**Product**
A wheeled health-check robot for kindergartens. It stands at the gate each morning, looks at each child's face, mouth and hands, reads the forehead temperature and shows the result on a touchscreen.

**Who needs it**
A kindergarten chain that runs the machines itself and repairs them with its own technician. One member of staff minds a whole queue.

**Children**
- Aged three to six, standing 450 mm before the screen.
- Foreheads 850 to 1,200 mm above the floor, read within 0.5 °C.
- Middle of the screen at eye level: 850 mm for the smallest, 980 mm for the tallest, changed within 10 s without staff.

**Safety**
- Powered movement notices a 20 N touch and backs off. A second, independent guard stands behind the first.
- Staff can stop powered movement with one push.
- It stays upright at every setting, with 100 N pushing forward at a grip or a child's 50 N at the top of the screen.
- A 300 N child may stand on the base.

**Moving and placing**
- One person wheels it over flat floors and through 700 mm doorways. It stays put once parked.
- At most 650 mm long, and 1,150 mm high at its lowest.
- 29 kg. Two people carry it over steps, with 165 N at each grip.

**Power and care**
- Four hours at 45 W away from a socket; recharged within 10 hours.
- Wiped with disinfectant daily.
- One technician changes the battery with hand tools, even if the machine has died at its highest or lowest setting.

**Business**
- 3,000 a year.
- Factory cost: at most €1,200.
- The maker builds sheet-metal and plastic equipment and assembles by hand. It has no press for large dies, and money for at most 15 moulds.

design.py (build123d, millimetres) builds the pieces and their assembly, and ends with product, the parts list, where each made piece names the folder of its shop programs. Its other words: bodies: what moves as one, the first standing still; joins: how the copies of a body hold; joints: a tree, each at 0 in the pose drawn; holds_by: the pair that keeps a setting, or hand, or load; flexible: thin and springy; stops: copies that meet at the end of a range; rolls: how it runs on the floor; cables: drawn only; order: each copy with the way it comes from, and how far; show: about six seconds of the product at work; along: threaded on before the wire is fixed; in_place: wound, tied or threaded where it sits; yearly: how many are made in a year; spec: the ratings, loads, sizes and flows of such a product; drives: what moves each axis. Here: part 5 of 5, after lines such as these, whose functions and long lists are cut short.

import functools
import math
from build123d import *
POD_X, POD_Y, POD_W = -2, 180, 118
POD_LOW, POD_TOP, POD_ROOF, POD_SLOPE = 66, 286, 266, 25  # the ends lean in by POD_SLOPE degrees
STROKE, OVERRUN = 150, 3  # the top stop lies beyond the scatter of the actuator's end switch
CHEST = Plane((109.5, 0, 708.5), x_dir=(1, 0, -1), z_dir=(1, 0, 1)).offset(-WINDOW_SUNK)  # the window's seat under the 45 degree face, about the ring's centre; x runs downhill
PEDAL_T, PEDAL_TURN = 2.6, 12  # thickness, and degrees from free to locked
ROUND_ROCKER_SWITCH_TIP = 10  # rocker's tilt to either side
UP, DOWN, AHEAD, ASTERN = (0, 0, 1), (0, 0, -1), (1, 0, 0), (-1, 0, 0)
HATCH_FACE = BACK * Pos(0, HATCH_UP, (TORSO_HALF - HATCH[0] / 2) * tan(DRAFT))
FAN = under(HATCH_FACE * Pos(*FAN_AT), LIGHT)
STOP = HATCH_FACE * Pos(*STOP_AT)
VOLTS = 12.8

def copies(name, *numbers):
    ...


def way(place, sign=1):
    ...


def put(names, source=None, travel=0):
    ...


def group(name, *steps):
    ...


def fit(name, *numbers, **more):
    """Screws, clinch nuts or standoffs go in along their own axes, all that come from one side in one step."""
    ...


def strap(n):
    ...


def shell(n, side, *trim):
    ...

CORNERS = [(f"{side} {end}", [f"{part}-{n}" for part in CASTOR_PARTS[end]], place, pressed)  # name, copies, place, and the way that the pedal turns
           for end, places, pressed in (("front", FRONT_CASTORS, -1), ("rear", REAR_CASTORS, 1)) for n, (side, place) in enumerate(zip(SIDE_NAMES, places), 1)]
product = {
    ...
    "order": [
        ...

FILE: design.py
        group("chest", put("Chest panel-1"), put("Window tape-1", CHEST.z_dir, 10), put("Chest window-1", CHEST.z_dir, 10), put("Chest seal-1", -CHEST.z_dir, 20),
              put("Light ring-1", -CHEST.z_dir, 20), put("Ring board-1, Range sensor-1", -CHEST.z_dir, 20), *fit("Sensor screw"), put("@cameras", -CHEST.z_dir, 60), *fit("Panel screw")),
        put("@chest", AHEAD, 100), *fit("Mount screw"),
        put("Riser clip-1", ASTERN, 20), *fit("Riser screw"), {"put": ["Riser tie-1"], "in_place": "tied"},
        *shell(2, "left", put("Belly strip-3", AHEAD, 10), *[step for n in (1, 2, 3, 4) for step in strap(n)]),
        *shell(1, "right", put("Belly strip-1, Belly strip-2", AHEAD, 10), put("Light guide-1", (0, 1, 0), 40)), *fit("Seam screw", 5, 6, 7, 8), *fit("Side screw"),
        group("hatch", put("Hatch-1"), put("Fan frame-1, Fan rotor-1, Fan leads-1", way(FAN), 20), *fit("Fan screw"), put(", ".join(copies("Fan nut", 1, 2, 3, 4)), way(FAN), 10),
              put("Stop button body-1, Stop button head-1", way(STOP), 20), put("Stop button nut-1", way(STOP, -1), 20), put("Stop button contacts-1", way(STOP, -1), 20),
              put("Stop button boot-1", way(STOP, -1), 25)),
        put("@hatch", way(HATCH_FACE), 50), *fit("Hatch screw"),
    ],
    "show": [{"move": {"roll": 300}, "seconds": 1.5}, {"move": {**{f"{corner} brake": PEDAL_TURN for corner, *_ in CORNERS}, "main switch": 2 * ROUND_ROCKER_SWITCH_TIP}, "seconds": 0.5},
             {"move": {"lift": STROKE, "fan": 1440}, "seconds": 2}, {"light": True, "seconds": 1}, {"move": {"lift": 40, "fan": 2880}, "seconds": 1.5}],
    "spec": {"grams": 29000,
             "volts": VOLTS, "watts": 45, "run_hours": 4,
             "loads": [{"on": "Handle-2", "newtons": 165, "way": list(UP)},  # carried up a step: half its weight on each handle
                       {"on": "Pod-2", "newtons": 300, "way": list(DOWN), "at": [POD_X, POD_Y, POD_TOP]},  # a child stands on it
                       {"on": "Handle-1", "newtons": 100, "way": list(AHEAD)}, {"on": "Touch glass-1", "newtons": 50, "way": list(ASTERN)}]},  # pushed; a child's hand
}
